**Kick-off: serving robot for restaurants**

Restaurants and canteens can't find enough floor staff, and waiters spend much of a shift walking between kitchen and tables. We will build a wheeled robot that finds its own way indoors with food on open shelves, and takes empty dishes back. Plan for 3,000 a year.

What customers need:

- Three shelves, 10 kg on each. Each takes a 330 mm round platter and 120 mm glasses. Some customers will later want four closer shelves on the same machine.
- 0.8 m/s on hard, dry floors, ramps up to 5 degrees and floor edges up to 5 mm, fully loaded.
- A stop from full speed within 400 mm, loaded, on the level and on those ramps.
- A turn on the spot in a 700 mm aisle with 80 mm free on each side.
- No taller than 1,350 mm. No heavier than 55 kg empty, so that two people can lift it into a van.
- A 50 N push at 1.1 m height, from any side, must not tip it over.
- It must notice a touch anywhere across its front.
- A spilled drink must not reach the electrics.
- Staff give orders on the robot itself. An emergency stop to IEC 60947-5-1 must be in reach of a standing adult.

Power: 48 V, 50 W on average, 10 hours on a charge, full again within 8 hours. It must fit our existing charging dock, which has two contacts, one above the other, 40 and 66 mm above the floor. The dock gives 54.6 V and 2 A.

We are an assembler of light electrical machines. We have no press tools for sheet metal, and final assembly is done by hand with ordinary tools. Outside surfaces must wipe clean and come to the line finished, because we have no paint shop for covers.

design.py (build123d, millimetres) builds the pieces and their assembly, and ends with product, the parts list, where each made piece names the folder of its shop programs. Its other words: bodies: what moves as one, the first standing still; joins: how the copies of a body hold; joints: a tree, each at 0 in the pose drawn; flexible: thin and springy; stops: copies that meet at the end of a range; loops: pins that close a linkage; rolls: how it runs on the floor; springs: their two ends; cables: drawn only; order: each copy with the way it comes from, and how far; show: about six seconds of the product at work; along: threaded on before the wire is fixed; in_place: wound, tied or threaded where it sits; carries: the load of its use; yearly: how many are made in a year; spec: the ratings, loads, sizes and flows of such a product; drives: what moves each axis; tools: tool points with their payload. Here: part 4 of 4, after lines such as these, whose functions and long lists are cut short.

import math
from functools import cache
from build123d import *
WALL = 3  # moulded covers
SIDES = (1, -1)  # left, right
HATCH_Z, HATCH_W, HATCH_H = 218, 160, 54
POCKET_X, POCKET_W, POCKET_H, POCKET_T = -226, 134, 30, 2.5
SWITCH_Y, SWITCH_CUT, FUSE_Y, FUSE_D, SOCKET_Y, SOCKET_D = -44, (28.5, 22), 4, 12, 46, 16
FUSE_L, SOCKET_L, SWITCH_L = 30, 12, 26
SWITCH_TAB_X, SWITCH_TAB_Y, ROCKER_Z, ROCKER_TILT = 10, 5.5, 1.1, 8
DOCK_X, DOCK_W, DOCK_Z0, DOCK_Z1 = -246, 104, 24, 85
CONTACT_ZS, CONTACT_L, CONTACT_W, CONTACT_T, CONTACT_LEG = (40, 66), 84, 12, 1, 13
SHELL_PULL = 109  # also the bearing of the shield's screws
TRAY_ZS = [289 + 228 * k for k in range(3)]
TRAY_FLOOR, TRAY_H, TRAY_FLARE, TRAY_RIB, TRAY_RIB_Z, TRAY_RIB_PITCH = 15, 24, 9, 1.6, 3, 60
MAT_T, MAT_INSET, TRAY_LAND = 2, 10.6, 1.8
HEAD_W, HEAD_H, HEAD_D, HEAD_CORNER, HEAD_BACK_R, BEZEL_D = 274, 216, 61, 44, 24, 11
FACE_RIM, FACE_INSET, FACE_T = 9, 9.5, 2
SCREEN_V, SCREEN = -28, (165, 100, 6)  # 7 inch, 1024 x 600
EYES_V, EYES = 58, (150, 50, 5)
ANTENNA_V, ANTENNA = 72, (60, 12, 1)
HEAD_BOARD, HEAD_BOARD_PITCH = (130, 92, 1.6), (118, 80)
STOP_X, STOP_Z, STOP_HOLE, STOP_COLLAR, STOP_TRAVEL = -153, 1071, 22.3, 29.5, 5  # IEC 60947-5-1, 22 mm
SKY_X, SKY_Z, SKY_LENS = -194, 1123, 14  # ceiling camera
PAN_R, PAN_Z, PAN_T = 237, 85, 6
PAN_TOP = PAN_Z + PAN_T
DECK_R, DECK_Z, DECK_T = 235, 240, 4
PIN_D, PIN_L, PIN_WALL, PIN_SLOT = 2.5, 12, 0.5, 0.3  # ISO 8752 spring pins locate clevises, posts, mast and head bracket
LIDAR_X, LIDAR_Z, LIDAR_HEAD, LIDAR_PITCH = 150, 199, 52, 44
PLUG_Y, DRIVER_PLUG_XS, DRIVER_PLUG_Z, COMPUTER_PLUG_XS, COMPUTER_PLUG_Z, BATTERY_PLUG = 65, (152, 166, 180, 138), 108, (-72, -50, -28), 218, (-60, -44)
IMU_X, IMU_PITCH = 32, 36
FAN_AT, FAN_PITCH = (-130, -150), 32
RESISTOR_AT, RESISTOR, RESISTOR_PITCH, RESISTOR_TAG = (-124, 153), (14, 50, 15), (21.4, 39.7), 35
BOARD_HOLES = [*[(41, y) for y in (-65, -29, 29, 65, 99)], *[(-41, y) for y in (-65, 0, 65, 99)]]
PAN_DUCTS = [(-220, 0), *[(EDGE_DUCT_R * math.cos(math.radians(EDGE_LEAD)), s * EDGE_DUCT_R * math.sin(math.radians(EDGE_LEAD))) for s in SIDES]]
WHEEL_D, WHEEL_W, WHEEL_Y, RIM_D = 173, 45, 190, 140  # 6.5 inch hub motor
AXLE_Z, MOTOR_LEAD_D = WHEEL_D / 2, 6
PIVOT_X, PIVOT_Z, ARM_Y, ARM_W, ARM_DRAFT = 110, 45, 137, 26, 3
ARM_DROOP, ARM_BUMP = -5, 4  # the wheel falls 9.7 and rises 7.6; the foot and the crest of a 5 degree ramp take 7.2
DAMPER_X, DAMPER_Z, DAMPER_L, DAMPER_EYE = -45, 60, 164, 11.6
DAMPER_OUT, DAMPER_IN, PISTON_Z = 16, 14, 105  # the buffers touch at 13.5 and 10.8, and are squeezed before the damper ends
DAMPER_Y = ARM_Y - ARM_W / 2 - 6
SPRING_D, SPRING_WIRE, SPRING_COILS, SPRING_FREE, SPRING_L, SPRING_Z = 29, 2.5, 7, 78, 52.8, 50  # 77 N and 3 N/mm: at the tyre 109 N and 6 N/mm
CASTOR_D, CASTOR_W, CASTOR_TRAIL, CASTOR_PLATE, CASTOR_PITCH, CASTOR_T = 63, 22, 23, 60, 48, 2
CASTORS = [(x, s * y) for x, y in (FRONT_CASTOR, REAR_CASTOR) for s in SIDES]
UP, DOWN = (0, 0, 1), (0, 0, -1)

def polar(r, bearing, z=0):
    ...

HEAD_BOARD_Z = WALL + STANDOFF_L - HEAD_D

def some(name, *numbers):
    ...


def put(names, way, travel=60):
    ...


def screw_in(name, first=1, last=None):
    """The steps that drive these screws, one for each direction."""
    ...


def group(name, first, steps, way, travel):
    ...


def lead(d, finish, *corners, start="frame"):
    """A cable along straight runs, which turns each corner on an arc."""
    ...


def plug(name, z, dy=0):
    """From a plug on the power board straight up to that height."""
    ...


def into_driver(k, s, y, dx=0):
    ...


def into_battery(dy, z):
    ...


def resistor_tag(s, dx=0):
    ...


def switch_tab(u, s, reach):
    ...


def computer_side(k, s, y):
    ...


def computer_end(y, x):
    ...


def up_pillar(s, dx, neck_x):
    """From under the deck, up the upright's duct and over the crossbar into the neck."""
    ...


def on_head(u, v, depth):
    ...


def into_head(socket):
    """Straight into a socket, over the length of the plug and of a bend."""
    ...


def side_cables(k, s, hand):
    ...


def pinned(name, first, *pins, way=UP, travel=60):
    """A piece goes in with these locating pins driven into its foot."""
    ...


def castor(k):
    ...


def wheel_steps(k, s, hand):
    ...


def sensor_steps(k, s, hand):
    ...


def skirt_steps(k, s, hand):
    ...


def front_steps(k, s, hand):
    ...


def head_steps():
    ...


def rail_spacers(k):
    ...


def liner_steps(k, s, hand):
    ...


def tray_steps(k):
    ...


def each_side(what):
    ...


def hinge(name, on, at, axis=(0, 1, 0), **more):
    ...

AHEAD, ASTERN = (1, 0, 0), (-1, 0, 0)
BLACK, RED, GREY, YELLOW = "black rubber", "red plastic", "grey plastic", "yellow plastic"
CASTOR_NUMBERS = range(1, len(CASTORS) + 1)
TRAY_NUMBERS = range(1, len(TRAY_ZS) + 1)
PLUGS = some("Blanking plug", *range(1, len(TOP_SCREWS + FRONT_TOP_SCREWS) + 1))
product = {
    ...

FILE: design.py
    "joins": [
        *each_side(lambda k, s, hand: [
            *[[f"{name}-{n}", other, how] for name, other, how in (("Bush", f"Swing arm-{k}", "press"), ("Bay light", f"Liner {hand}-1", "glue"), ("Cable clip", f"Skirt {hand}-1", "glue")) for n in (2 * k - 1, 2 * k)],
            *[[f"{lamp} lens {hand}-1", other, "glue"] for lamp in ("Tail", "Side") for other in (f"Skirt {hand}-1", f"{lamp} light {hand}-1")],
            *[[name, f"Front cover {hand}-1", "glue"] for name in (f"Camera window-{k}", f"Collision strip-{k}", f"Bumper {hand}-1")],
            *[[f"Port gasket-{k}", other, "glue"] for other in (f"Neck {hand}-1", f"Port cover-{k}")],
            *[[f"Tray {'beam' if s > 0 else 'tongue'}-{n}", f"Tray rail {hand}-{t}", "weld"] for t in TRAY_NUMBERS for n in (2 * t - 1, 2 * t)],
            *[[f"Tray beam-{n}", f"Tray outrigger-{2 * n - 2 + k}", "weld"] for t in TRAY_NUMBERS for n in (2 * t - 1, 2 * t)],
            *[[name, f"Liner {hand}-1", "press"] for name in rail_spacers(k)],
            [f"Cable bushing-{k}", "Deck-1", "press"], [f"Split bushing-{k}", "Deck-1", "press"], [f"Split bushing-{k + 2}", "Crossbar-1", "press"],
            [f"Dock contact-{k}", "Dock carrier-1", "glue"], [f"Cable tie-{k}", f"Post-{k}", "tie"]]),
        *[[name, "Pan-1", "press"] for name in some("Long cable bushing", 1, 2, 3)],
        *[[name, "Bumper bar-1", "weld"] for name in some("Bumper stay", 1, 2, 3)],
        *[[name, "Top cover-1", "press"] for name in PLUGS],
        *[[f"Locating pin-{k}", name, "press"] for k, name in enumerate([*some("Pivot clevis", 1, 1, 2, 2), *some("Post", 1, 2, 3, 4), *some("Camera mast", 1, 1), *some("Head bracket", 1, 1)], 1)],
        *[[f"{name}-{k}", "Screen frame-1", "press"] for name in ("Standoff", "Clinch nut") for k in (1, 2, 3, 4)],  # clinched
        *[[f"{name}-1", "Face panel-1", "glue"] for name in ("Face tape", "Touchscreen", "Expression display")], ["Face tape-1", "Bezel-1", "glue"],
        *[[f"Mat-{k}", f"Tray-{k}", "rests"] for k in TRAY_NUMBERS],
        ["Antenna-1", "Head shell-1", "glue"], ["Battery pad-1", "Battery cradle-1", "glue"], ["Rim seal-1", "Top cover-1", "glue"], ["Power switch-1", "Rear cover-1", "snap"],
    ],
    "joints": [
        *each_side(lambda k, s, hand: [
            hinge(f"{hand} arm", "frame", (PIVOT_X, s * ARM_Y, PIVOT_Z), range=[ARM_DROOP, ARM_BUMP]),
            hinge(f"{hand} wheel", f"{hand} arm", (0, s * WHEEL_Y, AXLE_Z)),
            hinge(f"{hand} damper", "frame", (DAMPER_X, s * DAMPER_Y, DAMPER_Z + DAMPER_L)),
            {"name": f"{hand} rod", "type": "slide", "on": f"{hand} damper", "moves": f"{hand} rod", "at": [DAMPER_X, s * DAMPER_Y, DAMPER_Z + PISTON_Z], "axis": UP}]),
        *[hinge(f"castor swivel {k}", "frame", (*p, PAN_Z - 10), UP) for k, p in zip(CASTOR_NUMBERS, CASTORS)],
        *[hinge(f"castor wheel {k}", f"castor swivel {k}", (x - CASTOR_TRAIL, y, CASTOR_D / 2)) for k, (x, y) in enumerate(CASTORS, 1)],
        {"name": "stop button", "type": "slide", "on": "frame", "moves": "stop button", "at": [STOP_X - 20, 0, STOP_Z], "axis": AHEAD, "range": [0, STOP_TRAVEL]},  # it latches, and a twist frees it
        hinge("rocker", "frame", (POCKET_X - ROCKER_Z, SWITCH_Y, HATCH_Z), UP, range=[0, 2 * ROCKER_TILT]),
    ],
    "loops": each_side(lambda k, s, hand: [{"between": [f"{hand} rod", f"{hand} arm"], "at": [DAMPER_X, s * DAMPER_Y, DAMPER_Z], "axis": [0, 1, 0]}]),
    "stops": each_side(lambda k, s, hand: [{"joint": f"{hand} arm", "at": at, "between": [f"Swing arm-{k}", f"Buffer-{n}"]} for at, n in ((ARM_DROOP, 2 * k - 1), (ARM_BUMP, 2 * k))]),
    "springs": each_side(lambda k, s, hand: [{"copy": f"Spring-{k}", "from": [f"{hand} rod", [DAMPER_X, s * DAMPER_Y, DAMPER_Z + SPRING_Z]],
                                              "to": [f"{hand} damper", [DAMPER_X, s * DAMPER_Y, DAMPER_Z + SPRING_Z + SPRING_L]]}]),
    "drives": each_side(lambda k, s, hand: [{"joint": f"{hand} wheel", "by": [f"Hub stator-{k}", f"Hub rotor-{k}"], "rated": 6, "peak": 18, "speed": 530, "brake": False}]),  # 0.8 m/s; they brake electrically
    "rolls": {"along": AHEAD, "wheels": [["left wheel", "Tyre-1"], ["right wheel", "Tyre-2"], *[[f"castor wheel {k}", f"Castor wheel-{k}"] for k in CASTOR_NUMBERS]]},
    "tools": [{"on": f"Tray-{k}", "at": [0, 0, z + TRAY_FLOOR + WALL + MAT_T], "payload_kg": 10} for k, z in enumerate(TRAY_ZS, 1)],
    "carries": [{"on": [f"Tray-{k}"], "newtons": 100} for k in TRAY_NUMBERS],
    # 48 V, 12 A peak: battery (with its own fuse) > power board > 15 A fuse > DC relay > motor driver > each hub motor (18 A peak in its phases; the same lead has encoder and thermistor).
    #   A small relay first fills the driver's capacitors through 100 ohm. The microcontroller reads that rail before it closes the DC relay, and again after it has opened.
    #   From 57 V the driver's chopper leads the braking current that the battery can't take into the brake resistor, 150 W for a fraction of a second.
    # 48 V, 1.3 A: 3 A time-lag fuse on the power board > both poles of the power switch in series > two 12 V converters. No motor current passes the switch.
    # 12 V, 5 A, of which 3.2 A are used at most: service converter > a fuse each for the control computer (3 A), the interface computer (2 A, right pillar), the skirt's lights (0.5 A), and bay lights with fan (0.5 A).
    # 12 V, 3 A, of which 0.55 A are used: safety converter > the driver's logic, stop loop, all relay coils and the 5 V regulator.
    #   The coils of both brake relays lie in parallel with the DC relay's. Without them, their contacts short each motor's phases: a blown fuse, a tripped pack or a dead rail brakes the robot.
    # 5 V, 0.1 A: regulator on the power board > its microcontroller. It reads both collision strips (a cut lead counts as a collision), the stop loop and both charging inputs, and switches lights, fan,
    #   relays and the driver's stop input. It and the battery's management board report to the control computer on RS-485.
    # 5 V, 1.5 A: control computer > lidar, stereo cameras, inertial unit; it also drives the speakers, the driver's CAN and the head's Ethernet (left pillar).
    # 5 V, 1 A: interface computer > touchscreen, expression display, ceiling camera; its radio feeds the antenna.
    # Charging, 54.6 V, 2 A: dock contacts or socket > blocking diodes on the power board > battery. Voltage on the socket keeps the drives off.
    # Stop button (right pillar): one contact opens the driver's stop input, which brakes at 1 m/s2, within the tyres' grip (320 mm, 0.8 s). The microcontroller reads the other at once;
    #   behind a diode it also feeds a timer, which cuts all relay coils after about a second, whatever the microcontroller does.
    "cables": [
        lead(6, RED, *plug("battery", 180), *into_battery(-4, 180)),
        lead(3, GREY, *plug("pack", 192), *into_battery(7, 192)),
        *[lead(3.5, RED, *plug("fuse", HATCH_Z, 3.6 * s), *[(POCKET_X + x, FUSE_Y + 2 * s, HATCH_Z) for x in (55, FUSE_L)]) for s in SIDES],
        *[lead(1.5, RED, *plug("switch", 175 + 5 * s, 4 * s), *switch_tab(SWITCH_TAB_X, s, 20)) for s in SIDES],
        lead(1.5, RED, *switch_tab(0, 1, 8)[::-1], *switch_tab(0, -1, 8)),
        lead(6, RED, *plug("driver", 165), (-60, 81, 165), (0, 81, 124), (90, 81, 124), (125, 98, 120), *into_driver(1, 1, 98)),
        lead(2.2, BLACK, resistor_tag(-1), *[(x, 92.5, 94) for x in (RESISTOR_AT[0] + 12, 140)], *into_driver(2, 1, 92.5, 2)),
        lead(2.2, BLACK, resistor_tag(1), resistor_tag(1, -20), *[(x, 90, 94) for x in (RESISTOR_AT[0] - 20, 140)], *into_driver(2, 1, 90, -2)),
        lead(3, YELLOW, *plug("brake", 156), (-120, -60, 156), (-80, -80, 150), (0, -80, 122), (90, -80, 122), (125, -97, 118), *into_driver(1, -1, 97)),
        lead(3.5, GREY, *computer_side(1, -1, 81), (COMPUTER_PLUG_XS[1], -81, 160), (10, -81, 131), (90, -81, 131), (125, -104, 126), *into_driver(2, -1, 104)),
        lead(4, BLACK, *plug("computer", 170), *computer_end(54, -132)[::-1]),
        lead(2.5, BLACK, *plug("fan", 148), (-172, -110, 148), *[(FAN_AT[0] - x, FAN_AT[1], PAN_TOP + 5) for x in (36, 20)]),
        lead(4, BLACK, *plug("charger", 140), (POCKET_X + 45, 20, 160), (POCKET_X + 45, SOCKET_Y, 185), (POCKET_X + 45, SOCKET_Y, HATCH_Z), (POCKET_X + POCKET_T + SOCKET_L, SOCKET_Y, HATCH_Z)),
        *[lead(2.2, finish, *plug("dock", 135, 2 * s), (PAN_DUCTS[0][0], 2 * s, 135), (PAN_DUCTS[0][0], 2 * s, z), (PAN_DUCTS[0][0], s * (CONTACT_L - CONTACT_T) / 2, z),
               (DOCK_X + CONTACT_LEG, s * (CONTACT_L - CONTACT_T) / 2, z)) for s, z, finish in zip(SIDES, CONTACT_ZS, (BLACK, RED))],
        lead(3.5, GREY, *computer_end(36, 55), (95, 0, LIDAR_Z - 10), (LIDAR_X - 28, 0, LIDAR_Z - 10)),
        lead(2.5, GREY, *computer_end(0, IMU_X), (IMU_X, 0, DECK_Z - 10)),
        *each_side(side_cables),
        lead(4, BLACK, *plug("head", 185), (-70, -82, 195), (-69, -120, COMPUTER_PLUG_Z), *up_pillar(-1, 2.5, -106), *into_head("power")),
        lead(4, YELLOW, *plug("stop", 175), (-76, -82, 185), (-75, -120, COMPUTER_PLUG_Z), *up_pillar(-1, -2.5, -114), (-119, -5, STOP_Z - 9.8)),
        lead(5, GREY, computer_side(0, 1, 0)[0], *up_pillar(1, 0, -106), *into_head("RJ45")),
        lead(3, GREY, (SKY_X + 15, 0, SKY_Z + 13), (-118, 0, SKY_Z + 13), (-112, -27, STOP_Z + 20), (-112, -27, STOP_Z - 8), *into_head("USB")),
        *[lead(1, "#c9862b plastic", on_head(35, v, HEAD_BOARD_Z + HEAD_BOARD[2]), on_head(35, v, -FACE_T - size[2])) for v, size in ((SCREEN_V, SCREEN), (40, EYES))],
        lead(1.2, BLACK, on_head(0, HEAD_BOARD[1] / 2, HEAD_BOARD_Z + 0.8), on_head(0, ANTENNA_V, HEAD_BOARD_Z + 0.8), on_head(0, ANTENNA_V, WALL - HEAD_D + ANTENNA[2])),
    ],
    "order": [
        {"put": ["Pan-1"]},
        castor(1), castor(2), *screw_in("Castor screw", 1, 8), castor(3), castor(4), *screw_in("Castor screw", 9), put(some("Long cable bushing", 1, 2, 3), UP),
        put(some("Buffer", 1, 2, 3, 4), DOWN),
        put(some("Tail foot", 1, 2), DOWN), *screw_in("Tail foot screw"),
        *group("bumper bar", "Bumper bar-1", [put(f"Bumper stay-{k}", UP) for k in (1, 2, 3)], DOWN, 90), *screw_in("Stay screw"),
        *each_side(wheel_steps),
        *group("cradle", "Battery cradle-1", [put("Battery pad-1", UP, 80)], DOWN, 90), *screw_in("Cradle screw", 1, 4),
        put("Battery-1", UP, 160), put("Battery strap-1", UP, 160), *screw_in("Cradle screw", 5),  # its leads are plugged in last, behind the rear cover
        put(some("Washer", 1, 2, 3, 4), UP), put(["Motor driver-1", "Fan-1", "Brake resistor-1", *some("Brake relay", 1, 2), *some("Spacer", *range(1, len(BOARD_HOLES) + 1))], UP), put("Power board-1", UP),
        *screw_in("Driver screw"), *screw_in("Fan screw"), *screw_in("Resistor screw"), *screw_in("Relay screw"), *screw_in("Board screw"),
        put(some("Cover tab", 5, 6), UP), *screw_in("Tab screw", 5),
        *[step for k in (1, 2, 3, 4) for step in pinned(f"post {k}", f"Post-{k}", k + 4, travel=160)], *screw_in("Post screw", 1, 4), {"put": some("Cable tie", 1, 2), "in_place": "tied"},
        put("Lidar groove-1", AHEAD, 180), *screw_in("Groove screw"),
        *group("deck", "Deck-1", [
            put(some("Cable bushing", 1, 2), UP),
            put(["Upright left-1", "Upright right-1"], UP), *screw_in("Upright screw", 1, 4), put(some("Upright foot", 1, 2), UP, 700), *screw_in("Foot screw"), *screw_in("Heel screw"),
            put(["Control computer-1", "Inertial unit-1", *some("Damper hanger", 1, 2), *some("Cover tab", 1, 2), *some("Nose tab", 1, 2, 3, 4), *some("Split bushing", 1, 2)], DOWN),
            *screw_in("Hanger screw"), *screw_in("Tab screw", 1, 2), *screw_in("Nose tab screw"), *screw_in("Inertial unit screw"),
            *group("lidar", "Lidar bracket-1", [put("Lidar-1", DOWN), *screw_in("Lidar screw")], DOWN, 60), *each_side(sensor_steps), *screw_in("Deck screw"), *screw_in("Speaker bracket screw")], UP, 120),
        *screw_in("Post screw", 5), *screw_in("Damper pin", 3),
        *group("dock", "Dock carrier-1", [put(some("Dock contact", 1, 2), ASTERN, 20)], DOWN, 80), *screw_in("Dock screw"),
        *each_side(skirt_steps), *each_side(front_steps), *screw_in("Cover screw"), *screw_in("Nose screw"),
        *group("rear cover", "Rear cover-1", [put(["Power switch-1", "Rocker-1"], ASTERN), put("Charge socket-1", AHEAD),
                                              put(["Fuse holder-1", "Charge socket nut-1"], ASTERN), put("Fuse holder nut-1", AHEAD)], ASTERN, 200), *screw_in("Rear screw"),
        *group("top cover", "Top cover-1", [put("Rim seal-1", DOWN, 20)], UP, 700), *screw_in("Top cover screw"), put(PLUGS, UP, 15),
        put("Crossbar-1", UP), *screw_in("Upright screw", 5), put(some("Split bushing", 3, 4) + some("Cover tab", 3, 4), UP), *screw_in("Tab screw", 3, 4),
        put("Crown-1", UP, 150), *screw_in("Crown screw"),
        *group("mast", "Camera mast-1", [put(some("Locating pin", 9, 10), DOWN, PIN_L), put("Ceiling camera-1", UP), *screw_in("Camera screw"),
                                         put(["Stop body-1", "Stop button-1"], ASTERN), put("Stop nut-1", AHEAD, 20), put("Stop contacts-1", AHEAD, 20)], UP, 100),
        *head_steps(), *screw_in("Mast screw"),
        *each_side(lambda k, s, hand: [put(f"{name}", (0, s, 0), 150) for name in (f"Neck {hand}-1", f"Port gasket-{k}", f"Port cover-{k}")]), *screw_in("Neck screw"), *screw_in("Anchor screw"),
        *each_side(lambda k, s, hand: [put(f"Side shell {hand}-1", polar(1, s * SHELL_PULL), 300)]), *screw_in("Brow screw"), *screw_in("Apron screw"),
        put("Shield-1", ASTERN, 200), *screw_in("Shield screw"),
        {"put": ["Ceiling-1"], "path": [[0, 0, -150], [400, 0, 0]]}, *screw_in("Ceiling screw"), *each_side(liner_steps), *screw_in("Liner screw"),
        *[step for k in TRAY_NUMBERS for step in tray_steps(k)],
    ],
    "show": [
        {"light": True, "seconds": 0.4},
        {"move": {"roll": 600}, "seconds": 2},
        {"move": {"left wheel": -180, "right wheel": 180, **{f"castor swivel {k}": 360 for k in CASTOR_NUMBERS}}, "seconds": 1},
        {"move": {"roll": 0}, "seconds": 2},
        {"move": {"stop button": STOP_TRAVEL}, "seconds": 0.3},
    ],
    "spec": {"size": [502, 506, 1205], "grams": 50000, "volts": 48, "watts": 50, "run_hours": 10},
}
